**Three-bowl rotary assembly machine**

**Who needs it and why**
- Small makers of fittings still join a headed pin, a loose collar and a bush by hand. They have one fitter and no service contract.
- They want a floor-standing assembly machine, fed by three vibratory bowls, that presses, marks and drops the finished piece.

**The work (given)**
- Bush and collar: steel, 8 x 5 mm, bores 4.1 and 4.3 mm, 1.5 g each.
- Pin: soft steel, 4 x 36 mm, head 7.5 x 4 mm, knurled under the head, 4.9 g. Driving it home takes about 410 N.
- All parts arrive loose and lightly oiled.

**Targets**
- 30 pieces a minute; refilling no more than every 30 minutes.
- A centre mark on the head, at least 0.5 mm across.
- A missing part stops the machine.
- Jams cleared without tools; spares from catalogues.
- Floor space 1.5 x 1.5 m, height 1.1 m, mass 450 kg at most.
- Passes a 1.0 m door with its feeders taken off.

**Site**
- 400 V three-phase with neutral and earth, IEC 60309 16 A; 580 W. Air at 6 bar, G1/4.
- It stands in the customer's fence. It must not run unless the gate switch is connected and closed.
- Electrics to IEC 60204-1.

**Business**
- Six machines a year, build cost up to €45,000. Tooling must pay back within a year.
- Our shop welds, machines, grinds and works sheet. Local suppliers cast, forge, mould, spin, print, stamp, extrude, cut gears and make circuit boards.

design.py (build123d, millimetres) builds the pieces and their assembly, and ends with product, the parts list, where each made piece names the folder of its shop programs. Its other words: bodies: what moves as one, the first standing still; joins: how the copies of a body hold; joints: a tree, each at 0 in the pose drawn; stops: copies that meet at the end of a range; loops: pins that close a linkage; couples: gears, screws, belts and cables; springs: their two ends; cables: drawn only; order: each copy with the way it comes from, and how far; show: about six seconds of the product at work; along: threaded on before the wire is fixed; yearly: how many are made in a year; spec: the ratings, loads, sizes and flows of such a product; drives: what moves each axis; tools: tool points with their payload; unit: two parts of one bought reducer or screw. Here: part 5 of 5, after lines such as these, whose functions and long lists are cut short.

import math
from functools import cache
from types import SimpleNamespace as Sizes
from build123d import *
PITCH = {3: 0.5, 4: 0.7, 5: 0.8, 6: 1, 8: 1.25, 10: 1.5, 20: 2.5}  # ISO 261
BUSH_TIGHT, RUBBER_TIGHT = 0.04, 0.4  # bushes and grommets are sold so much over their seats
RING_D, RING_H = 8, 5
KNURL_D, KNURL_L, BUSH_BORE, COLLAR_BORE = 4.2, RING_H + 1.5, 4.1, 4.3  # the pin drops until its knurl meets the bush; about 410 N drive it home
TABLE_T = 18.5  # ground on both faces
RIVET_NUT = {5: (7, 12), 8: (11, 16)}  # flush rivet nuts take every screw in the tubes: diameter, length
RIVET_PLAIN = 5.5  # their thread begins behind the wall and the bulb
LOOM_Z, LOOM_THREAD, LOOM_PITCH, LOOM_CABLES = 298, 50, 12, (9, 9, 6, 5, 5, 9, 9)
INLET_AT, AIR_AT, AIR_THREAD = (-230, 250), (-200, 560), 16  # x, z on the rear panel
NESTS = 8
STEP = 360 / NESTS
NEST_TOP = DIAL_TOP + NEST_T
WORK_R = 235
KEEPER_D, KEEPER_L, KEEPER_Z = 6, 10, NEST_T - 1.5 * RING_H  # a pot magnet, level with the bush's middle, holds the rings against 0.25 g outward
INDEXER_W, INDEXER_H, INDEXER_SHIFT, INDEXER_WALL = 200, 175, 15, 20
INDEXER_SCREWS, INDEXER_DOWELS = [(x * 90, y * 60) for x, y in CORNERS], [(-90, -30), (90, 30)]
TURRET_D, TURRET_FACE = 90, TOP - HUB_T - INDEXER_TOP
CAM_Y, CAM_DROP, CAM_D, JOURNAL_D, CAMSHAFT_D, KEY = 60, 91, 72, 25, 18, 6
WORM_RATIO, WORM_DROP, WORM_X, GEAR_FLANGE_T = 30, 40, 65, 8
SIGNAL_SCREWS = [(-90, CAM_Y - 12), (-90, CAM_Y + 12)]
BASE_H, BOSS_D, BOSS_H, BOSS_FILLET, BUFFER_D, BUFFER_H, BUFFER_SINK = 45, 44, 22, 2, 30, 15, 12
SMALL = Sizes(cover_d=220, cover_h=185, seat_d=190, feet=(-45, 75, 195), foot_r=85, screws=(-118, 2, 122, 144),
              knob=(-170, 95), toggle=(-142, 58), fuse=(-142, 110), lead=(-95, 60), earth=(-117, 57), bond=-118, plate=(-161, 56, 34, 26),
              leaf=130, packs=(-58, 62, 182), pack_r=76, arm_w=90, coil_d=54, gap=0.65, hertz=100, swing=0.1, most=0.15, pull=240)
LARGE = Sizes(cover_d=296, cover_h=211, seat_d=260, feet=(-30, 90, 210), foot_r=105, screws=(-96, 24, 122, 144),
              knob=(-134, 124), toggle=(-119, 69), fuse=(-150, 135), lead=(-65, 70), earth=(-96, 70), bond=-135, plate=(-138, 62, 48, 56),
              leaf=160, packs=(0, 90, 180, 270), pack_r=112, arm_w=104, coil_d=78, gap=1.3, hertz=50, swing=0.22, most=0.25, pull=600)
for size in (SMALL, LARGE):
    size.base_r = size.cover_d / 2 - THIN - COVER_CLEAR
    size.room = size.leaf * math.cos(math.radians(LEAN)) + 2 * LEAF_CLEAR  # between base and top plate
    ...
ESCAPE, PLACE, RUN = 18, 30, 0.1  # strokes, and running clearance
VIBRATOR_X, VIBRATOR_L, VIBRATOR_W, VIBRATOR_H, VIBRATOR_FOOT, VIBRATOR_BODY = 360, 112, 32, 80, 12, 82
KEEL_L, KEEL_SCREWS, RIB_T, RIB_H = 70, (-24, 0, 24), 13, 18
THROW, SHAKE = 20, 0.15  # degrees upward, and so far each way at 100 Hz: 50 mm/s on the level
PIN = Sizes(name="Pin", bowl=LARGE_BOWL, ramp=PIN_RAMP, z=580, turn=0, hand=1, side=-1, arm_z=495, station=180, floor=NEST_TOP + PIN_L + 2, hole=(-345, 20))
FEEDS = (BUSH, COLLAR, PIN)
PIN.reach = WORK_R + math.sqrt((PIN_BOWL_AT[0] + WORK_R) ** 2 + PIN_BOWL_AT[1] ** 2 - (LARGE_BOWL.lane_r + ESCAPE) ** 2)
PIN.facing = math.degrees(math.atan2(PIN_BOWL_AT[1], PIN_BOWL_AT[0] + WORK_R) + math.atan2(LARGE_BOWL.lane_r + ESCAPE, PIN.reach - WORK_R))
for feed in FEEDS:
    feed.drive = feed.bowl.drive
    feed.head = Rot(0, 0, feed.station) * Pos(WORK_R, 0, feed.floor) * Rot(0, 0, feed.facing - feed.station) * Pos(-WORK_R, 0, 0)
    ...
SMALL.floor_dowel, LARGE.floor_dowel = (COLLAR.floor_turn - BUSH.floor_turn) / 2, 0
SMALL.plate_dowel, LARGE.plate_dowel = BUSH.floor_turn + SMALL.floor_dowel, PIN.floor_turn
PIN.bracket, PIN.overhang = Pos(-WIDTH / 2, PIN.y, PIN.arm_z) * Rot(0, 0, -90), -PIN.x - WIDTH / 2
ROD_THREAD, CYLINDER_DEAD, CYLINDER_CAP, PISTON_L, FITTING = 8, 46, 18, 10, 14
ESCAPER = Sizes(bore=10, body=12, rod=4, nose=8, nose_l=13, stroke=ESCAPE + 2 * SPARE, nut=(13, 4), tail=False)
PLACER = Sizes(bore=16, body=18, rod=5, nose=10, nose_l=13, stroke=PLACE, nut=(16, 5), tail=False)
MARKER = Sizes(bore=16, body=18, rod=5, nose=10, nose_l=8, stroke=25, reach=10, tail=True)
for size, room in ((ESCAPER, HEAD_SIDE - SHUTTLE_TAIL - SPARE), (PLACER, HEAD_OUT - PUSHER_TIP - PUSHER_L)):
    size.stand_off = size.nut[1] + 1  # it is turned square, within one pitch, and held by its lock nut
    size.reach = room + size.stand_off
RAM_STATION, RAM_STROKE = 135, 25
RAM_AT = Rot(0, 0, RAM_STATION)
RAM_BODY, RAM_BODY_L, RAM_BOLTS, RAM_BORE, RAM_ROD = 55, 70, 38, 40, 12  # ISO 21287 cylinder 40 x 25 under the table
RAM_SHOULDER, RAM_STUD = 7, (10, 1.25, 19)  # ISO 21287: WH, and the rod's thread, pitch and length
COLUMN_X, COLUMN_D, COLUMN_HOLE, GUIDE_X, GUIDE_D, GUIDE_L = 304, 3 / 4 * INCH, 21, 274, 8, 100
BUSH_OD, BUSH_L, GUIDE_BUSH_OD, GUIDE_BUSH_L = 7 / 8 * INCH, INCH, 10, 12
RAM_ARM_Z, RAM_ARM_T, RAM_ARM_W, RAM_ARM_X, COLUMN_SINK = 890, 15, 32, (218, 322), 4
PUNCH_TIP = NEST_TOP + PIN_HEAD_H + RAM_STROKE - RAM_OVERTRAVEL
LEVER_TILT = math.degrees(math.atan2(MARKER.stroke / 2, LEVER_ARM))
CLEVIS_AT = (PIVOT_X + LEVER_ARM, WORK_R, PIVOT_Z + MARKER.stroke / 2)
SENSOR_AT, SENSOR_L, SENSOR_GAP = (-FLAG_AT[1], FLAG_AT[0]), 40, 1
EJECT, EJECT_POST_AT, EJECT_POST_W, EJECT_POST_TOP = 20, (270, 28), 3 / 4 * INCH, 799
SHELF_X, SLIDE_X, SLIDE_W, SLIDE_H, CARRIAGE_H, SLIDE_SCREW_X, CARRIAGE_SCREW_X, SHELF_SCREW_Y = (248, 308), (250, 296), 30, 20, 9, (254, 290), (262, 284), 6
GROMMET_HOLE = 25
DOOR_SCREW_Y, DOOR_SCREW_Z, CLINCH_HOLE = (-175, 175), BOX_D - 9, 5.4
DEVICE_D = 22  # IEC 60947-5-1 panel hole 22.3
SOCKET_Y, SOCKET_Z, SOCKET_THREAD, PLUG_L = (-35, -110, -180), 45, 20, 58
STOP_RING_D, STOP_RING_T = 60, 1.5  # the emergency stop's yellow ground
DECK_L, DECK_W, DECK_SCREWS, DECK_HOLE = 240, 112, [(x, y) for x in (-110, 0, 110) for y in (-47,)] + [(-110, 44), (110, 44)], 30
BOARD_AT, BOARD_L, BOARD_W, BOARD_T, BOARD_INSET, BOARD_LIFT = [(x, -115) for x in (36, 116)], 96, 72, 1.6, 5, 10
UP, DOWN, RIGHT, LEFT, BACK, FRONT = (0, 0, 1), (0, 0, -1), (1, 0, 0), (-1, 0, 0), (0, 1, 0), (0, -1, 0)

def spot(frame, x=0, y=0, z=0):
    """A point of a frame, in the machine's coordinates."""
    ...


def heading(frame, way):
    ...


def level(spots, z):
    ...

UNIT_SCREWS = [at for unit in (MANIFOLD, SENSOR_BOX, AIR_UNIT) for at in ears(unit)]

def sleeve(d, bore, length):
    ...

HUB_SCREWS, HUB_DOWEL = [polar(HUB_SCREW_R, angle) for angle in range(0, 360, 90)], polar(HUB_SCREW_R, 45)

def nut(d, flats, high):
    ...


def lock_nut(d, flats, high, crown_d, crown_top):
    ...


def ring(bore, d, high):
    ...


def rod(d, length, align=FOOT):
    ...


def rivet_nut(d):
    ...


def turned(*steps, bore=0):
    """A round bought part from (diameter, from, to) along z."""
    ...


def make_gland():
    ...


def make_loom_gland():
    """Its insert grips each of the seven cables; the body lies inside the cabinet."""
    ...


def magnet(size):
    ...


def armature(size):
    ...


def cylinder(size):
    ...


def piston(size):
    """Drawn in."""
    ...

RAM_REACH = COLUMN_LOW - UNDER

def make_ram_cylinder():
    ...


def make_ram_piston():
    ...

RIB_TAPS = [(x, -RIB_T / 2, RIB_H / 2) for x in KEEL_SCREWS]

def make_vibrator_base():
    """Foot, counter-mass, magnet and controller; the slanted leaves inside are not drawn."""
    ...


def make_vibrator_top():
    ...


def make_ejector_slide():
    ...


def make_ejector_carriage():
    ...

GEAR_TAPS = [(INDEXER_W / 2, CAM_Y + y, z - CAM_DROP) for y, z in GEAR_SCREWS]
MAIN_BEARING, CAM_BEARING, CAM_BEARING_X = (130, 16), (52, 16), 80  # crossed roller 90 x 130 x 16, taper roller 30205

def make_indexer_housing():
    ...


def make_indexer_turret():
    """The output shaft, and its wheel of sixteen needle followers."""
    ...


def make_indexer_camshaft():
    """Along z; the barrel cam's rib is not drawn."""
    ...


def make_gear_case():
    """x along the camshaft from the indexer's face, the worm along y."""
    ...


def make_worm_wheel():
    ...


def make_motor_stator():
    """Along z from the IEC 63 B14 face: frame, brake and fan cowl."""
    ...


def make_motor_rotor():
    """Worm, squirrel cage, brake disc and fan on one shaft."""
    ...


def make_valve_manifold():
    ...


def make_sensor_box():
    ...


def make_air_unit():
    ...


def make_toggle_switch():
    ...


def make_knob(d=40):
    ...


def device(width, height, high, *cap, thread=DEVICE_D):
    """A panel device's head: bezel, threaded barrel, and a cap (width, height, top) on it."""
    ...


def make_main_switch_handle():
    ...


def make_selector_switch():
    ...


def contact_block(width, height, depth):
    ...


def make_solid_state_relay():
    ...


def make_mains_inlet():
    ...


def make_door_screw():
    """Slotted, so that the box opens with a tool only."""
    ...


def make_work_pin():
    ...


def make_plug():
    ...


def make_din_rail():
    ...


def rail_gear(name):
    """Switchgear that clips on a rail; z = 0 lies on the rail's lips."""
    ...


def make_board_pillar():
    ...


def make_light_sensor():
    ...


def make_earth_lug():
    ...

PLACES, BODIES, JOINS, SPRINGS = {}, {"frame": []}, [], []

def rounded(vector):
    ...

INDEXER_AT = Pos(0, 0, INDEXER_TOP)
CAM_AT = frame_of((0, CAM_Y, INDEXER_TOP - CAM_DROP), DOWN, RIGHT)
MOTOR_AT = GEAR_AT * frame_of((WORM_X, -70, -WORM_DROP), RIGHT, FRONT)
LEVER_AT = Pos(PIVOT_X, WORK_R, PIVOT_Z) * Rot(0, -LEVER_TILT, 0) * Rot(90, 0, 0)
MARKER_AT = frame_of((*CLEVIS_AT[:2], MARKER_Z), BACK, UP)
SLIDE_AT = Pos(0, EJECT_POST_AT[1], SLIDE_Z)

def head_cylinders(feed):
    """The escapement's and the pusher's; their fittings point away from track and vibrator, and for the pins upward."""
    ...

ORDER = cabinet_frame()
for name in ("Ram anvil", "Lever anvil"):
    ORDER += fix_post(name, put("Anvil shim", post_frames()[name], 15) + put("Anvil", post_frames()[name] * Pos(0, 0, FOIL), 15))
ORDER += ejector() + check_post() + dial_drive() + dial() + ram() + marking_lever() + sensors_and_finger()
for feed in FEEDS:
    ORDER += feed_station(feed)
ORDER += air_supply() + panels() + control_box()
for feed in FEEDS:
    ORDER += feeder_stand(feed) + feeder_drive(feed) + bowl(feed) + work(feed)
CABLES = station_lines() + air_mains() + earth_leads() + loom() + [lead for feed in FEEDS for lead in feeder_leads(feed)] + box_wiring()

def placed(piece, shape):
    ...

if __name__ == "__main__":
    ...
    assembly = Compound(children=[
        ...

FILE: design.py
        *placed("Lock nut M4", lock_nut(4, 7, 3.2, 6.6, 5)),  # Lock nut M4
        *placed("Lock nut M8", lock_nut(8, 13, 6.8, 12.2, 9.2)),  # Lock nut M8
        *placed("Post nut", nut(20, 30, 10)),  # Post nut
        *placed("Sensor nut", nut(8, 13, 4)),  # Sensor nut
        *placed("Escapement nut", nut(ESCAPER.nose, *ESCAPER.nut)),  # Escapement nut
        *placed("Placing nut", nut(PLACER.nose, *PLACER.nut)),  # Placing nut
        *placed("Post washer", ring(21, 37, 3)),  # Post washer
        *placed("Gland", make_gland()),  # Gland
        *placed("Clinch nut", turned((7.9, 0, 2), (CLINCH_HOLE, -0.9, 0), bore=4)),  # Clinch nut
        *placed("Indexer housing", make_indexer_housing()),  # Indexer housing
        *placed("Indexer turret", make_indexer_turret()),  # Indexer turret
        *placed("Indexer camshaft", make_indexer_camshaft()),  # Indexer camshaft
        *placed("Turret bearing", ring(TURRET_D + 0.04, *MAIN_BEARING)),  # Turret bearing
        *placed("Cam bearing", ring(JOURNAL_D + 0.04, *CAM_BEARING)),  # Cam bearing
        *placed("Gear case", make_gear_case()),  # Gear case
        *placed("Worm wheel", make_worm_wheel()),  # Worm wheel
        *placed("Motor stator", make_motor_stator()),  # Motor stator
        *placed("Motor rotor", make_motor_rotor()),  # Motor rotor
        *placed("Small magnet", magnet(SMALL)),  # Small magnet
        *placed("Small armature", armature(SMALL)),  # Small armature
        *placed("Large magnet", magnet(LARGE)),  # Large magnet
        *placed("Large armature", armature(LARGE)),  # Large armature
        *placed("Vibrator base", make_vibrator_base()),  # Vibrator base
        *placed("Vibrator top", make_vibrator_top()),  # Vibrator top
        *placed("Rubber foot", turned((BUFFER_D, 0, BUFFER_H), (8, -10, BUFFER_H + 22))),  # Rubber foot
        *placed("Escapement cylinder", cylinder(ESCAPER)),  # Escapement cylinder
        *placed("Escapement piston", piston(ESCAPER)),  # Escapement piston
        *placed("Placing cylinder", cylinder(PLACER)),  # Placing cylinder
        *placed("Placing piston", piston(PLACER)),  # Placing piston
        *placed("Lever cylinder", cylinder(MARKER)),  # Lever cylinder
        *placed("Lever piston", piston(MARKER)),  # Lever piston
        *placed("Ram cylinder", make_ram_cylinder()),  # Ram cylinder
        *placed("Ram piston", make_ram_piston()),  # Ram piston
        *placed("Ejector slide", make_ejector_slide()),  # Ejector slide
        *placed("Ejector carriage", make_ejector_carriage()),  # Ejector carriage
        *placed("Column bush", ring(COLUMN_D + 0.05, BUSH_OD + BUSH_TIGHT, BUSH_L)),  # Column bush
        *placed("Guide bush", ring(GUIDE_D + 0.04, GUIDE_BUSH_OD + BUSH_TIGHT, GUIDE_BUSH_L)),  # Guide bush
        *placed("Valve manifold", make_valve_manifold()),  # Valve manifold
        *placed("Sensor box", make_sensor_box()),  # Sensor box
        *placed("Air unit", make_air_unit()),  # Air unit
        *placed("Air inlet", turned((22, 0, 6), (13, 6, 26), (AIR_THREAD, -16, 0), bore=8)),  # Air inlet
        *placed("Air inlet nut", nut(AIR_THREAD, 22, 5)),  # Air inlet nut
        *placed("Mains inlet", make_mains_inlet()),  # Mains inlet
        *placed("Rivet nut M8", rivet_nut(8)),  # Rivet nut M8
        *placed("Rivet nut M5", rivet_nut(5)),  # Rivet nut M5
        *placed("Bowl washer", ring(10.7, 16.6, 2)),  # Bowl washer
        *placed("Nest magnet", rod(KEEPER_D, KEEPER_L)),  # Nest magnet
        *placed("Console grommet", turned((DECK_HOLE + 5, 0, 2), (DECK_HOLE + RUBBER_TIGHT, -6, 0), bore=DECK_HOLE - 5)),  # Console grommet
        *placed("Table grommet", turned((GROMMET_HOLE + 5, 0, 1.5), (GROMMET_HOLE + RUBBER_TIGHT, -TABLE_T, 0), bore=GROMMET_HOLE - 3)),  # Table grommet
        *placed("Loom gland", make_loom_gland()),  # Loom gland
        *placed("Loom gland nut", nut(LOOM_THREAD, 56, 6)),  # Loom gland nut
        *placed("Lead grommet", turned((14, 0, 2), (12, -1.6, 0), (13.2, -3.5, -1.6), bore=7.2)),  # Lead grommet
        *placed("Dial sensor", turned((8, 0, SENSOR_L))),  # Dial sensor
        *placed("Dwell sensor", turned((8, 0, SENSOR_L + 25))),  # Dwell sensor
        *placed("Nest sensor", turned((8, 0, SENSOR_L))),  # Nest sensor
        *placed("Track sensor", turned((4, 0, 22))),  # Track sensor
        *placed("Track sensor nut", nut(4, 7, 2)),  # Track sensor nut
        *placed("Earth lug", make_earth_lug()),  # Earth lug
        *placed("Work bush", sleeve(RING_D, BUSH_BORE, RING_H)),  # Work bush
        *placed("Work collar", sleeve(RING_D, COLLAR_BORE, RING_H)),  # Work collar
        *placed("Work pin", make_work_pin()),  # Work pin
        *placed("Light sensor", make_light_sensor()),  # Light sensor
        *placed("Potentiometer", turned((16, -8, 0), (7, 0, 7), (6, 7, 19))),  # Potentiometer
        *placed("Potentiometer nut", nut(7, 10, 2)),  # Potentiometer nut
        *placed("Drive knob", make_knob(48)),  # Drive knob
        *placed("Console knob", make_knob(30)),  # Console knob
        *placed("Toggle switch", make_toggle_switch()),  # Toggle switch
        *placed("Switch nut", nut(6, 8, 2)),  # Switch nut
        *placed("Fuse holder", turned((17, 0, 4), (14, 4, 12), (12, -14, 0))),  # Fuse holder
        *placed("Pilot lamp", turned((15, 0, 4), (11, 4, 10), (12, -14, 0))),  # Pilot lamp
        *placed("Lamp nut", nut(12, 15, 3)),  # Lamp nut
        *placed("Gland nut", nut(16, 20, 5)),  # Gland nut
        *placed("Feeder socket", turned((36, 0, 5), (24, 5, 15), (SOCKET_THREAD, -16, 0))),  # Feeder socket
        *placed("Fence socket", turned((28, 0, 5), (24, 5, 28), (SOCKET_THREAD, -16, 0))),  # Fence socket
        *placed("Socket nut", nut(SOCKET_THREAD, 26, 6)),  # Socket nut
        *placed("Feeder plug", make_plug()),  # Feeder plug
        *placed("Start button", device(42, 32, 6, (28, 20, 13))),  # Start button
        *placed("Stop button", turned((30, 0, 12), (40, 12, 25), (DEVICE_D, -16, 0))),  # Stop button
        *placed("Stop ring", turned((STOP_RING_D, 0, STOP_RING_T), bore=DEVICE_D + 0.3)),  # Stop ring
        *placed("Counter", device(38, 32, 5)),  # Counter
        *placed("Selector switch", make_selector_switch()),  # Selector switch
        *placed("Main switch handle", make_main_switch_handle()),  # Main switch handle
        *placed("Main switch", contact_block(46, 50, 52)),  # Main switch
        *placed("Contact block", contact_block(30, 40, 40)),  # Contact block
        *placed("Stop block", contact_block(30, 40, 40)),  # Stop block
        *placed("Door screw", make_door_screw()),  # Door screw
        *placed("Thumb screw", turned((16, 0, 3.5), (4, -12, 0))),  # Thumb screw
        *placed("DIN rail", make_din_rail()),  # DIN rail
        *placed("Board pillar", make_board_pillar()),  # Board pillar
        *placed("Solid state relay", make_solid_state_relay()),  # Solid state relay
        *placed("Breaker", rail_gear("Breaker")),  # Breaker
        *placed("Control breaker", rail_gear("Control breaker")),  # Control breaker
        *placed("Power supply", rail_gear("Power supply")),  # Power supply
        *placed("Safety relay", rail_gear("Safety relay")),  # Safety relay
        *placed("Motor contactor", rail_gear("Motor contactor")),  # Motor contactor
        *placed("Motor starter", rail_gear("Motor starter")),  # Motor starter
        *placed("Feeder contactor", rail_gear("Feeder contactor")),  # Feeder contactor
        *placed("Terminals", rail_gear("Terminals")),  # Terminals
        *placed("PLC", rail_gear("PLC")),  # PLC
    ])

WHITE, TABLE_GREY, BOWL_GREY, BLACK = "#ecebe6 paint", "#77757a paint", "#b9b6b4 paint", "black paint"
ZINC, NICKEL, BLACKED, ALUMINIUM, STAINLESS = "zinc steel", "nickel", "blackened steel", "aluminium", "stainless steel"
BLACK_PLASTIC, BLACK_RUBBER = "black plastic", "black rubber"
INDEXER = "barrel cam indexer gearbox, 8 stops, 120 degree modified sine, 60 mm centres, oil filled and sealed"
GEARMOTOR = "worm gearbox 30:1 with slip clutch on a brake motor IEC 63 B14, 400 V 0.18 kW 1400 rpm"
SMALL_MAGNET, LARGE_MAGNET = "electromagnetic vibrator actuator 230 V 60 VA, 100 Hz", "electromagnetic vibrator actuator 230 V 180 VA, 50 Hz"
VIBRATOR = "in-line vibrator actuator with its controller, 24 V 7 W, 100 Hz, for tracks to 2 kg"
RAM_NAME = "compact air cylinder ISO 21287 40 x 25, double acting, male rod M10 x 1.25, with throttles and two reed switches 24 V"
SLIDE_NAME = "guided air cylinder 10 x 20, slide table, with throttles and two reed switches 24 V"
MAIN_SWITCH = "rotary main switch 400 V 20 A, four poles, for door mounting, with its handle and plate 64 x 64"
AIR = 0.6  # N/mm2


def air_cylinder(size):
    return f"air cylinder {size.bore} x {size.stroke}, double acting, with throttles and two reed switches 24 V"


def thrust(bore, rod=0):
    return int(AIR * math.pi / 4 * (bore ** 2 - rod ** 2))


def made(material, finish, *names):
    return {name: {"folder": name.lower().replace(" ", "_"), "material": material, "finish": finish} for name in names}


def bought(name, grams, finish, material, *threads):
    return {"bought": name, "grams": grams, "finish": finish, "material": material} | ({"threads": list(threads)} if threads else {})


def male(d, pitch, start, end):
    return {"male": True, "d": d, "pitch": pitch, "from": [0, 0, start], "to": [0, 0, end]}


def nut_thread(d, pitch, length):
    return male(d, pitch, 0, length) | {"male": False}


def rivet_thread(d):
    return male(d, PITCH[d], RIVET_PLAIN, RIVET_NUT[d][1]) | {"male": False}


def rod_thread(size):
    return male(size.rod, PITCH[size.rod], size.reach, size.reach + ROD_THREAD)


def female(d, mouths, way, depth):
    return [{"male": False, "d": d, "pitch": PITCH[d], "from": list(mouth), "to": rounded(Vector(mouth) + Vector(way) * depth)} for mouth in mouths]


def joint(name, kind, frame, axis=UP, travel=None, **more):
    return {"name": name, "type": kind, "on": "frame", "moves": name, "at": rounded(frame.position), "axis": rounded(heading(frame, axis))} | ({"range": travel} if travel else {}) | more


def air_drive(name, fixed, moving, force, speed=200):
    return {"joint": name, "by": [fixed, moving], "rated": force, "peak": force, "speed": speed}


BARREL = male(DEVICE_D, 1, 0, -16)
JOINTS = [joint("dial", "hinge", INDEXER_AT), joint("camshaft", "hinge", CAM_AT), joint("rotor", "hinge", MOTOR_AT),
          joint("ram", "slide", RAM_AT * Pos(COLUMN_X, 0, RAM_ARM_Z - 60), DOWN, [0, RAM_STROKE]), joint("lever", "hinge", LEVER_AT, DOWN, [0, 2 * LEVER_TILT]),
          joint("lever rod", "slide", MARKER_AT, DOWN, [0, MARKER.stroke]), joint("ejector", "slide", SLIDE_AT * Pos(EJECT_POST_AT[0], 0, SLIDE_H), RIGHT, [0, EJECT])]
# The motor gives 1.2 N m, the worm 26 N m at 47 rpm; the cam's steepest ratio is 0.66.
DRIVES = [{"joint": "dial", "by": ["Motor stator-1", "Motor rotor-1"], "rated": 30, "peak": 55, "speed": 185, "brake": True},
          air_drive("ram", "Ram cylinder-1", "Ram piston-1", thrust(RAM_BORE, RAM_ROD), 100),
          air_drive("lever rod", "Lever cylinder-1", "Lever piston-1", thrust(MARKER.bore, MARKER.rod)), air_drive("ejector", "Ejector slide-1", "Ejector carriage-1", thrust(10))]
STOPS = [{"joint": "pin pusher", "at": PIN.place, "between": ["Pin pusher-1", "Pin head-1"]}]
for k, feed in enumerate(FEEDS):
    name, (escaper, placer), kind, copy = feed.name.lower(), head_cylinders(feed), *(("Large", 1) if feed is PIN else ("Small", k + 1))
    size, throw = feed.drive, (-math.cos(math.radians(THROW)), 0, math.sin(math.radians(THROW)))
    JOINTS += [joint(f"{name} bowl", "hinge", feed.base * Pos(0, 0, BASE_H + size.room / 2), UP, [-size.most, size.most]),
               joint(f"{name} track", "slide", feed.vibrator * Pos(0, 0, VIBRATOR_H - 23), throw, [-SHAKE, SHAKE]),
               joint(f"{name} shuttle", "slide", escaper, DOWN, [0, ESCAPE]), joint(f"{name} pusher", "slide", placer, UP, [0, feed.place], after={f"{name} shuttle": ESCAPE})]
    STOPS += [{"joint": f"{name} shuttle", "at": at, "between": ["Pin shuttle-1" if feed is PIN else f"Ring shuttle-{copy}", f"{feed.name} head-1"]} for at in (0, ESCAPE)]
    DRIVES += [{"joint": f"{name} bowl", "by": [f"{kind} magnet-{copy}", f"{kind} armature-{copy}"], "rated": round(size.torque / 2, 1), "peak": round(size.torque, 1),
                "speed": round(2 * math.pi * size.hertz * size.most)},
               {"joint": f"{name} track", "by": [f"Vibrator base-{k + 1}", f"Vibrator top-{k + 1}"], "rated": 15, "peak": 30, "speed": round(2 * math.pi * 100 * SHAKE)},
               air_drive(f"{name} shuttle", f"Escapement cylinder-{k + 1}", f"Escapement piston-{k + 1}", thrust(ESCAPER.bore, ESCAPER.rod), 150),
               air_drive(f"{name} pusher", f"Placing cylinder-{k + 1}", f"Placing piston-{k + 1}", thrust(PLACER.bore))]


def cycle(count):
    """One step of the dial and, in its dwell, one stroke of every station; bowls and tracks shake throughout."""
    each = lambda what, value: {f"{feed.name.lower()} {what}": value(feed) for feed in FEEDS}
    shuttles = lambda on: each("shuttle", lambda feed: on * ESCAPE)
    tools = lambda on: each("pusher", lambda feed: on * feed.place) | {"ram": on * RAM_STROKE, "lever rod": on * MARKER.stroke, "ejector": on * EJECT}
    shake = lambda way: each("bowl", lambda feed: way * feed.drive.swing) | each("track", lambda feed: way * SHAKE)
    moves = [({"dial": -STEP * count}, 0.7), (shuttles(1), 0.25), (tools(1), 0.4), (tools(0), 0.4), (shuttles(0), 0.25)]
    return [{"move": move | shake((-1) ** (k + count)), "seconds": seconds} for k, (move, seconds) in enumerate(moves)]


product = {
    "name": "Three-bowl rotary assembly machine",
    "yearly": 6,
    "pieces": {
        **made("mild steel S235", WHITE, "Foot pad", "Leg", "Bracket leg", "Leg cap", "Long rail", "Side rail", "Cross rail", "Box mullion", "Feeder mullion", "Bracket plate",
               "Gusset", "Bush arm", "Collar arm", "Pin arm"),
        **made("steel DC01", WHITE, "Front panel", "Rear panel", "Left panel", "Right panel", "Service door", "Small cover", "Large cover", "Control box"),
        **made("mild steel S235", TABLE_GREY, "Table"),
        **made("alloy steel 42CrMo4", ZINC, "Feeder post"),
        **made("mild steel S235", ZINC, "Small seat", "Large seat", "Spring block", "Clamp plate", "Magnet pillar", "Carrier plate", "Signal bracket", "Bush post", "Collar post", "Pin post",
               "Lever pillar", "Mast", "Sensor arm", "Post shoe", "Ejector post", "Ejector shelf", "Finger arm", "Check post"),
        **made("cast iron", WHITE, "Small base", "Large base"),
        **made("spring steel", BLACKED, "Short leaf", "Long leaf"),
        **made("brass C260", "brass", "Shim", "Anvil shim", "Head shim", "Vibrator shim", "Magnet shim"),
        **made("aluminium 6061-T6", ALUMINIUM, "Small top plate", "Large top plate", "Hub", "Spoke", "Ram stand", "Lever fork", "Clevis", "Cylinder socket", "Chassis spacer", "Console",
               "Bowl clamp", "Cone sleeve", "Chassis"),
        **made("steel C45", ZINC, "Signal cam", "Ram arm", "Punch holder", "Lever"),
        **made("aluminium 5052-H32", BLACK, "Small rating plate", "Large rating plate", "Switch plate"),
        **made("aluminium 5052-H32", ALUMINIUM, "Badge", "Console lid", "Console deck"),
        **made("aluminium 5052-H32", WHITE, "Button plate"),
        **made("stainless steel 304", BOWL_GREY, "Bush wall", "Collar wall", "Pin wall", "Bush spiral", "Pin spiral", "Small floor", "Large floor", "Small wiper", "Large wiper", "Outlet",
               "Pin rail", "Rail spacer", "Pin guide", "Pin apron", "Pin fairing"),
        **made("stainless steel 304", STAINLESS, "Collar spiral", "Small cone", "Large cone", "Bush track cover", "Collar track cover", "Pin track spacer", "Pin track keel", "Pin track roof",
               "Head lid", "Chute"),
        **made("alloy steel 42CrMo4", NICKEL, "Bush track", "Collar track", "Bush head", "Collar head", "Pin head", "Pin track back", "Pin track front", "Pin gate", "Nest"),
        **made("phosphor bronze", "bronze", "Ring shuttle", "Pin shuttle", "Pusher", "Pin pusher"),
        **made("aluminium 6061-T6", BLACK, "Dial ring"),
        **made("hardened shaft steel", "polished steel", "Column"),
        **made("tool steel O1", "polished steel", "Punch", "Marking tip", "Anvil"),
        **made("ABS V0", "#ecebe6 plastic", "Door"),
        **made("foam", BLACK_RUBBER, "Gasket"),
        **made("FR4", "green plastic", "Mains board", "Timer board"),
        "Table screw": {"bought": "ISO10642 M10x30"}, "Indexer screw": {"bought": "ISO10642 M8x30"}, "Column screw": {"bought": "ISO10642 M8x25"},
        "Ring screw": {"bought": "ISO10642 M5x20"}, "Shelf screw": {"bought": "ISO10642 M4x12"}, "Console screw": {"bought": "ISO10642 M3x10"},
        "Pillar screw": {"bought": "ISO4762 M6x30"}, "Gear screw": {"bought": "ISO4762 M6x20"}, "Signal screw": {"bought": "ISO4762 M6x16"},
        "Block screw": {"bought": "ISO4762 M6x35"}, "Carrier screw": {"bought": "ISO4762 M8x25"}, "Clamp screw": {"bought": "ISO4762 M8x25"},
        "Hub screw": {"bought": "ISO4762 M8x30"}, "Post screw": {"bought": "ISO4762 M8x35"}, "Bracket screw": {"bought": "ISO4762 M8x30"},
        "Box screw": {"bought": "ISO4762 M8x20"}, "Bowl screw": {"bought": "ISO4762 M10x45"}, "Spoke screw": {"bought": "ISO4762 M5x20"},
        "Dial screw": {"bought": "ISO4762 M5x16"}, "Cylinder screw": {"bought": "ISO4762 M5x80"}, "Tongue screw": {"bought": "ISO4762 M5x25"},
        "Head screw": {"bought": "ISO4762 M5x30"}, "Unit screw": {"bought": "ISO4762 M5x16"}, "Slide screw": {"bought": "ISO4762 M4x10"},
        "Eye screw": {"bought": "ISO4762 M3x20"}, "Track screw": {"bought": "ISO7045 M3x12"}, "Small screw": {"bought": "ISO7045 M3x8"},
        "Cover screw": {"bought": "ISO7045 M4x8"}, "Deck screw": {"bought": "ISO7045 M4x10"}, "Inlet screw": {"bought": "ISO7045 M4x12"},
        "Panel screw": {"bought": "ISO7045 M5x12"}, "Cam set screw": {"bought": "ISO4026 M6x16"}, "Magnet screw": {"bought": "ISO4762 M8x50"},
        "Chassis screw": {"bought": "ISO4762 M5x30"}, "Rail screw": {"bought": "ISO7045 M3x16"}, "Gate screw": {"bought": "ISO10642 M3x12"},
        "Spoke dowel": {"bought": "ISO2338 4x16"}, "Carrier dowel": {"bought": "ISO2338 8x24"}, "Bowl dowel": {"bought": "ISO2338 8x16"},
        "Post dowel": {"bought": "ISO2338 4x24"}, "Nest dowel": {"bought": "ISO2338 6x20"}, "Flag pin": {"bought": "ISO2338 6x40"},
        "Guide rod": {"bought": "ISO2338 8x100"}, "Pivot pin": {"bought": "ISO2338 8x30"}, "Clevis pin": {"bought": "ISO2338 6x24"},
        "Finger": {"bought": "ISO2338 4x20"}, "Nut M3": {"bought": "ISO4032 M3"}, "Nut M4": {"bought": "ISO4032 M4"},
        "Lock nut M4": {"bought": "ISO10511 M4"}, "Lock nut M8": {"bought": "ISO7040 M8"},
        "Post nut": {"bought": "ISO4035 M20"}, "Sensor nut": {"bought": "ISO4035 M8x1"}, "Post washer": {"bought": "ISO7089 M20"},
        "Escapement nut": {"bought": "ISO4035 M8x1"}, "Placing nut": {"bought": "ISO4035 M10x1"},
        "Gland": {"bought": "GLAND M16", "finish": "light grey plastic"}, "Clinch nut": {"bought": "CLINCH M4"},
        "Indexer housing": bought(INDEXER, 9500, "#59636b paint", "aluminium A356", *female(8, level(INDEXER_SCREWS, 0), DOWN, 17), *female(6, GEAR_TAPS, LEFT, 14), *female(6, level(SIGNAL_SCREWS, -INDEXER_H), UP, 14)),
        "Indexer turret": bought(INDEXER, 4700, "steel", "steel", *female(8, level(HUB_SCREWS, TURRET_FACE), DOWN, 18)),
        "Indexer camshaft": bought(INDEXER, 3700, "steel", "steel"),
        "Turret bearing": bought(INDEXER, 750, "steel", "steel"),
        "Cam bearing": bought(INDEXER, 150, "steel", "steel"),
        "Gear case": bought(GEARMOTOR, 1700, "#3f5f8c paint", "aluminium A380"),
        "Worm wheel": bought(GEARMOTOR, 600, "bronze", "phosphor bronze"),
        "Motor stator": bought(GEARMOTOR, 4400, "#3f5f8c paint", "aluminium A380"),
        "Motor rotor": bought(GEARMOTOR, 1600, "steel", "steel"),
        "Small magnet": bought(SMALL_MAGNET, 950, BLACK_PLASTIC, "steel"),
        "Small armature": bought(SMALL_MAGNET, 260, "steel", "steel"),
        "Large magnet": bought(LARGE_MAGNET, 2600, BLACK_PLASTIC, "steel"),
        "Large armature": bought(LARGE_MAGNET, 350, "steel", "steel"),
        "Vibrator base": bought(VIBRATOR, 1200, "#59636b paint", "steel"),
        "Vibrator top": bought(VIBRATOR, 220, ALUMINIUM, "aluminium", *female(5, RIB_TAPS, BACK, RIB_T)),
        "Rubber foot": bought("rubber buffer 30 x 15, two M8 studs of 22, one cut to 10", 35, BLACK_RUBBER, "rubber NR", male(8, 1.25, 0, -10), male(8, 1.25, BUFFER_H, BUFFER_H + 22)),
        "Escapement cylinder": bought(air_cylinder(ESCAPER), 45, ALUMINIUM, "aluminium", male(ESCAPER.nose, 1, 0, ESCAPER.nose_l)),
        "Escapement piston": bought(air_cylinder(ESCAPER), 8, "steel", "steel", rod_thread(ESCAPER)),
        "Placing cylinder": bought(air_cylinder(PLACER), 85, ALUMINIUM, "aluminium", male(PLACER.nose, 1, 0, PLACER.nose_l)),
        "Placing piston": bought(air_cylinder(PLACER), 16, "steel", "steel", rod_thread(PLACER)),
        "Lever cylinder": bought(air_cylinder(MARKER), 85, ALUMINIUM, "aluminium", male(MARKER.nose, 1, -CYLINDER_DEAD - MARKER.stroke, -CYLINDER_DEAD - MARKER.stroke - MARKER.nose_l)),
        "Lever piston": bought(air_cylinder(MARKER), 15, "steel", "steel", rod_thread(MARKER)),
        "Ram cylinder": bought(RAM_NAME, 400, ALUMINIUM, "aluminium"),
        "Ram piston": bought(RAM_NAME, 80, "steel", "steel", male(*RAM_STUD[:2], RAM_REACH, RAM_REACH + RAM_STUD[2])),
        "Ejector slide": bought(SLIDE_NAME, 80, ALUMINIUM, "aluminium", *female(4, [(x, 0, 0) for x in SLIDE_SCREW_X], UP, 9)),
        "Ejector carriage": bought(SLIDE_NAME, 45, BLACK, "aluminium", *female(4, [(x, 0, SLIDE_H + CARRIAGE_H) for x in CARRIAGE_SCREW_X], DOWN, 8)),
        "Column bush": bought("sintered bronze bush 3/4 x 7/8 x 1 in", 18, "bronze", "sintered bronze"),
        "Guide bush": bought("wrapped bronze bush 8 x 10 x 12", 3, "bronze", "phosphor bronze"),
        "Valve manifold": bought("valve manifold, nine 5/2 solenoid valves 24 V 1 W, 4 mm push-in ports, multipole plug", 1100, "grey plastic", "aluminium"),
        "Sensor box": bought("passive sensor and actuator distributor 24 V, twenty-four M8 sockets for two signals each, with plugs", 320, BLACK_PLASTIC, "PA6"),
        "Air unit": bought("filter regulator G1/4 with gauge, pressure switch and dump valve 24 V 3 W", 650, "grey plastic", "aluminium"),
        "Air inlet": bought("bulkhead air coupling G1/4, M16 x 1.5, for 8 mm tube", 45, "brass", "brass", male(AIR_THREAD, 1.5, 0, -16)),
        "Air inlet nut": bought("bulkhead nut M16 x 1.5", 9, "brass", "brass", nut_thread(AIR_THREAD, 1.5, 5)),
        "Mains inlet": bought("IEC 60309 appliance inlet 400 V 16 A, 3P+N+E", 160, "#a8281e plastic", "PA6"),
        "Rivet nut M8": bought("blind rivet nut M8, flush head, for 1 to 3.5 walls", 5, ZINC, "steel", rivet_thread(8)),
        "Rivet nut M5": bought("blind rivet nut M5, flush head, for 1 to 3.5 walls", 1.6, ZINC, "steel", rivet_thread(5)),
        "Bowl washer": bought("wedge-locking washer pair M10", 2, ZINC, "steel"),
        "Nest magnet": bought("screened pot magnet 6 x 10, NdFeB, 6 N", 2, "brass", "steel"),
        "Console grommet": bought("rubber cable bush 30", 4, BLACK_RUBBER, "rubber NBR"),
        "Table grommet": bought("rubber cable bush 25 x 18", 5, "#6e6c6a rubber", "rubber NBR"),
        "Loom gland": bought("cable gland M50 x 1.5 with a clamping insert for seven cables", 95, "light grey plastic", "PA6", male(LOOM_THREAD, 1.5, 0, -9)),
        "Loom gland nut": bought("locknut M50 x 1.5", 6, "#ecebe6 plastic", "PA6", nut_thread(LOOM_THREAD, 1.5, 6)),
        "Lead grommet": bought("strain relief bush 12 for 7 mm cord", 1, BLACK_RUBBER, "rubber NBR"),
        "Dial sensor": bought("inductive proximity sensor M8 x 40, 24 V PNP, 2 mm", 18, "chrome", "brass", male(8, 1, 0, SENSOR_L)),
        "Dwell sensor": bought("inductive proximity sensor M8 x 65, 24 V PNP, 2 mm", 24, "chrome", "brass", male(8, 1, 0, SENSOR_L + 25)),
        "Nest sensor": bought("photoelectric sensor M8 x 40, 24 V PNP, with a taught distance window, 5 to 60 mm", 14, "chrome", "stainless steel", male(8, 1, 0, SENSOR_L)),
        "Track sensor": bought("inductive proximity sensor M4 x 22, 24 V PNP, 2.5 mm", 1.5, "chrome", "stainless steel", male(4, 0.5, 0, 22)),
        "Track sensor nut": bought("thin nut M4 x 0.5", 0.4, "chrome", "stainless steel", nut_thread(4, 0.5, 2)),
        "Earth lug": bought("toothed earth ring terminal M4", 0.4, "tin", "brass"),
        "Work bush": bought("steel bush 4.1 x 8 x 5", 1.5, "chrome", "steel") | dict(prop=True),
        "Work collar": bought("steel collar 4.3 x 8 x 5", 1.5, "chrome", "steel") | dict(prop=True),
        "Work pin": bought("headed steel pin 4 x 36, knurled under the head", 4.9, "chrome", "steel") | dict(prop=True),
        "Light sensor": bought("laser photoelectric sensor 24 V PNP with background suppression, 20 to 100 mm", 20, "light grey plastic", "PBT"),
        "Potentiometer": bought("potentiometer 16 mm, 47 k linear, 12 V 0.2 W, knurled shaft", 9, "steel", "steel", male(7, 0.75, 0, 7)),
        "Potentiometer nut": bought("panel nut M7 x 0.75", 0.7, "steel", "steel", nut_thread(7, 0.75, 2)),
        "Drive knob": bought("pointer knob 48 for a knurled 6 mm shaft", 18, BLACK_PLASTIC, "ABS"),
        "Console knob": bought("pointer knob 30 for a knurled 6 mm shaft", 8, BLACK_PLASTIC, "ABS"),
        "Toggle switch": bought("toggle switch 250 V 3 A", 5, "chrome", "brass", male(6, 0.75, 0, 9)),
        "Switch nut": bought("panel nut M6 x 0.75", 0.4, "blackened steel", "steel", nut_thread(6, 0.75, 2)),
        "Fuse holder": bought("panel fuse holder with fuse 250 V T1 A", 6, BLACK_PLASTIC, "bakelite", male(12, 1, 0, -14)),
        "Pilot lamp": bought("pilot lamp 24 V 0.5 W", 6, "dark grey plastic", "PC", male(12, 1, 0, -14)),
        "Lamp nut": bought("panel nut M12 x 1", 2, "steel", "steel", nut_thread(12, 1, 3)),
        "Gland nut": bought("locknut M16 x 1.5", 2, "grey plastic", "PA6", nut_thread(16, 1.5, 5)),
        "Feeder socket": bought("circular panel socket 250 V 10 A, 4P+E", 25, "light grey plastic", "PA6", male(SOCKET_THREAD, 1.5, 0, -16), male(24, 1, 5, 15)),
        "Fence socket": bought("circular panel socket 24 V 2 A, eight poles, keyed, with its dust cap", 22, "#ecebe6 plastic", "PA6", male(SOCKET_THREAD, 1.5, 0, -16)),
        "Socket nut": bought("locknut M20 x 1.5", 3, "grey plastic", "PA6", nut_thread(SOCKET_THREAD, 1.5, 6)),
        "Feeder plug": bought("circular plug 250 V 10 A, 4P+E, keyed, with screw ring", 35, BLACK_PLASTIC, "PA6", nut_thread(24, 1, 11)),
        "Start button": bought("start push button head 22 mm", 20, BLACK_PLASTIC, "PA6", BARREL),
        "Stop button": bought("emergency stop head 22 mm, red mushroom 40 mm, latching, turned to release", 30, "#c4161c plastic", "PA6", BARREL),
        "Stop ring": bought("yellow emergency stop ring 60 mm for a 22 mm head", 4, "yellow plastic", "PA6"),
        "Counter": bought("piece counter display 24 V 0.5 W, 22 mm fixing", 25, BLACK_PLASTIC, "PC", BARREL),
        "Selector switch": bought("rotary selector switch head 22 mm", 25, BLACK_PLASTIC, "PA6", BARREL),
        "Main switch handle": bought(MAIN_SWITCH, 50, BLACK_PLASTIC, "PA6", BARREL),
        "Main switch": bought(MAIN_SWITCH, 130, "grey plastic", "PA6", nut_thread(DEVICE_D, 1, 17)),
        "Contact block": bought("contact and terminal block 24 V 6 A for a 22 mm head, two channels, make contacts and plain terminals", 35, "grey plastic", "PA6", nut_thread(DEVICE_D, 1, 17)),
        "Stop block": bought("emergency stop contact block 24 V 6 A for a 22 mm head, two channels, direct-opening break contacts", 35, "grey plastic", "PA6", nut_thread(DEVICE_D, 1, 17)),
        "Door screw": bought("slotted shoulder screw M4, shoulder 6 x 6", 9, "chrome", "steel", male(4, 0.7, 0, -6)),
        "Thumb screw": bought("knurled thumb screw DIN 653 M4 x 12", 7, ZINC, "steel", male(4, 0.7, 0, -12)),
        "DIN rail": bought("top-hat rail EN 60715 35 x 7.5, 290 long", 95, ZINC, "steel"),
        "Board pillar": bought("hexagon spacer M3 x 10, male and female", 2, "brass", "brass", male(3, 0.5, 0, -6), *female(3, [(0, 0, BOARD_LIFT)], DOWN, 7)),
        "Solid state relay": bought("thyristor solid-state relay 230 V 10 A, random turn-on, with snubber, input 3 to 32 V", 85, BLACK_PLASTIC, "PA6"),
        "Breaker": bought("circuit breaker 400 V 6 A, three poles", 340, "light grey plastic", "PA6"),
        "Control breaker": bought("circuit breaker 230 V 4 A, two poles", 230, "light grey plastic", "PA6"),
        "Power supply": bought("power supply 230 V to 24 V 3.75 A 90 W", 420, "grey plastic", "PC"),
        "Safety relay": bought("two-channel safety relay 24 V 2 W", 190, "yellow plastic", "PC"),
        "Motor contactor": bought("contactor 400 V 9 A, three poles with mirror contact, coil 24 V", 240, "dark grey plastic", "PA6"),
        "Motor starter": bought("solid-state motor starter 400 V 2.4 A with overload protection, brake output and safe enable, control 24 V", 260, "dark grey plastic", "PA6"),
        "Feeder contactor": bought("contactor 230 V 9 A, coil 24 V", 240, "dark grey plastic", "PA6"),
        "Terminals": bought("terminal blocks 500 V 24 A, twenty ways with earth", 180, "#b9ad8f plastic", "PA6"),
        "PLC": bought("PLC 24 V 5 W, 40 inputs, 20 transistor outputs 0.5 A and 4 relay outputs", 600, "grey plastic", "PC"),
    },
    "bodies": BODIES,
    "joins": JOINS,
    "joints": JOINTS,
    "stops": STOPS,
    "loops": [{"type": "slot", "between": ["lever", "lever rod"], "at": list(CLEVIS_AT), "axis": list(BACK), "along": rounded(heading(LEVER_AT, RIGHT))}],
    "couples": [{"follows": "camshaft", "drive": "dial", "ratio": NESTS, "between": ["Indexer camshaft-1", "Indexer turret-1"], "unit": True},
                {"follows": "rotor", "drive": "camshaft", "ratio": WORM_RATIO, "between": ["Motor rotor-1", "Worm wheel-1"], "unit": True}],
    "springs": SPRINGS,  # bolted flat at both ends, with no preload: a bowl swings about its rest
    "drives": DRIVES,
    "tools": [{"on": "Nest-7", "at": [0, -WORK_R, NEST_TOP], "payload_kg": 0.05}, {"on": "Punch-1", "at": rounded(spot(RAM_AT, WORK_R, 0, PUNCH_TIP)), "payload_kg": 0.05}],
    # Supplies. 400 V 3P+N+E, 16 A inlet -> loom -> terminals -> main switch -> breaker 6 A -> motor contactor -> solid-state starter (0.6 A, 2.4 A starting).
    #   230 V, control breaker 4 A -> feeder contactor -> mains board -> three solid-state relays (0.3, 0.3 and 0.8 A), and the power supply.
    #   24 V 3.75 A from the power supply: PLC 0.2 A, safety relay 0.1 A, timer board 0.1 A, coils and starter 0.3 A, ten valves 0.5 A, three track vibrators 0.9 A, sensors 0.4 A.
    #   Air 6 bar: inlet -> filter regulator with dump valve -> manifold -> two 4 mm tubes to each of nine cylinders.
    # Dial motor: the starter switches it for each step, 4 x 1 mm2 through gland 2; the contactor opens only for a stop. Its brake: the starter's output, 3 x 0.75 mm2 through gland 3.
    # Each magnet: a solid-state relay that the timer board fires; 5 x 0.75 mm2 by plug and socket, through the cover's fuse and switch; the console's knob and the cover's lie in series.
    #   A bowl keeps its track full; a relay output of the PLC pauses it when the track's sensor is covered and no part has been taken for 3 s.
    # Nine valves: transistor outputs, multicore through gland 6. Dump valve: safety relay, gland 4. Table's earth: gland 5.
    # Earth has a screw of its own on frame, table, each panel, service door, control box, chassis, and each feeder's cover and base; the feeders get it from the terminals by their sockets' E pins.
    # Eighteen reed switches (both ends of every stroke), three track and three nest sensors, dial, dwell and light sensors: sensor box, multicore through gland 7, PLC inputs.
    #   The track vibrators: transistor outputs, by the same multicore and box. The breakers are thermal and magnetic.
    #   A pusher waits for its shuttle's switch. The dial steps only when every stroke has been out and back, each nest sensor sees its part at the right height, and the emptied nest is clear.
    # Both channels of the safety relay run through the emergency stop and the fence socket: poles 1 to 4 for the gate switch and the fence's own emergency stop in series, 5 and 6 for the
    #   outside reset, 7 and 8 for an outside start. The relay drops motor contactor, starter's enable, feeder contactor, dump valve and the outputs' supply; it watches the contactor's mirror contact.
    "cables": CABLES,
    "order": ORDER,
    "show": cycle(1) + cycle(2) + cycle(3),
    "spec": {"grams": 360000, "volts": 400, "watts": 580,
             "loads": [{"on": "Punch-1", "newtons": thrust(RAM_BORE, RAM_ROD), "way": list(UP)}, {"on": "Anvil-1", "newtons": thrust(RAM_BORE, RAM_ROD), "way": list(DOWN)},
                       {"on": "Marking tip-1", "newtons": 530, "way": list(UP)}, {"on": "Large seat-1", "newtons": 650, "way": list(DOWN)}]},
}
product["pieces"]["Collar wall"]["inside"] = STAINLESS
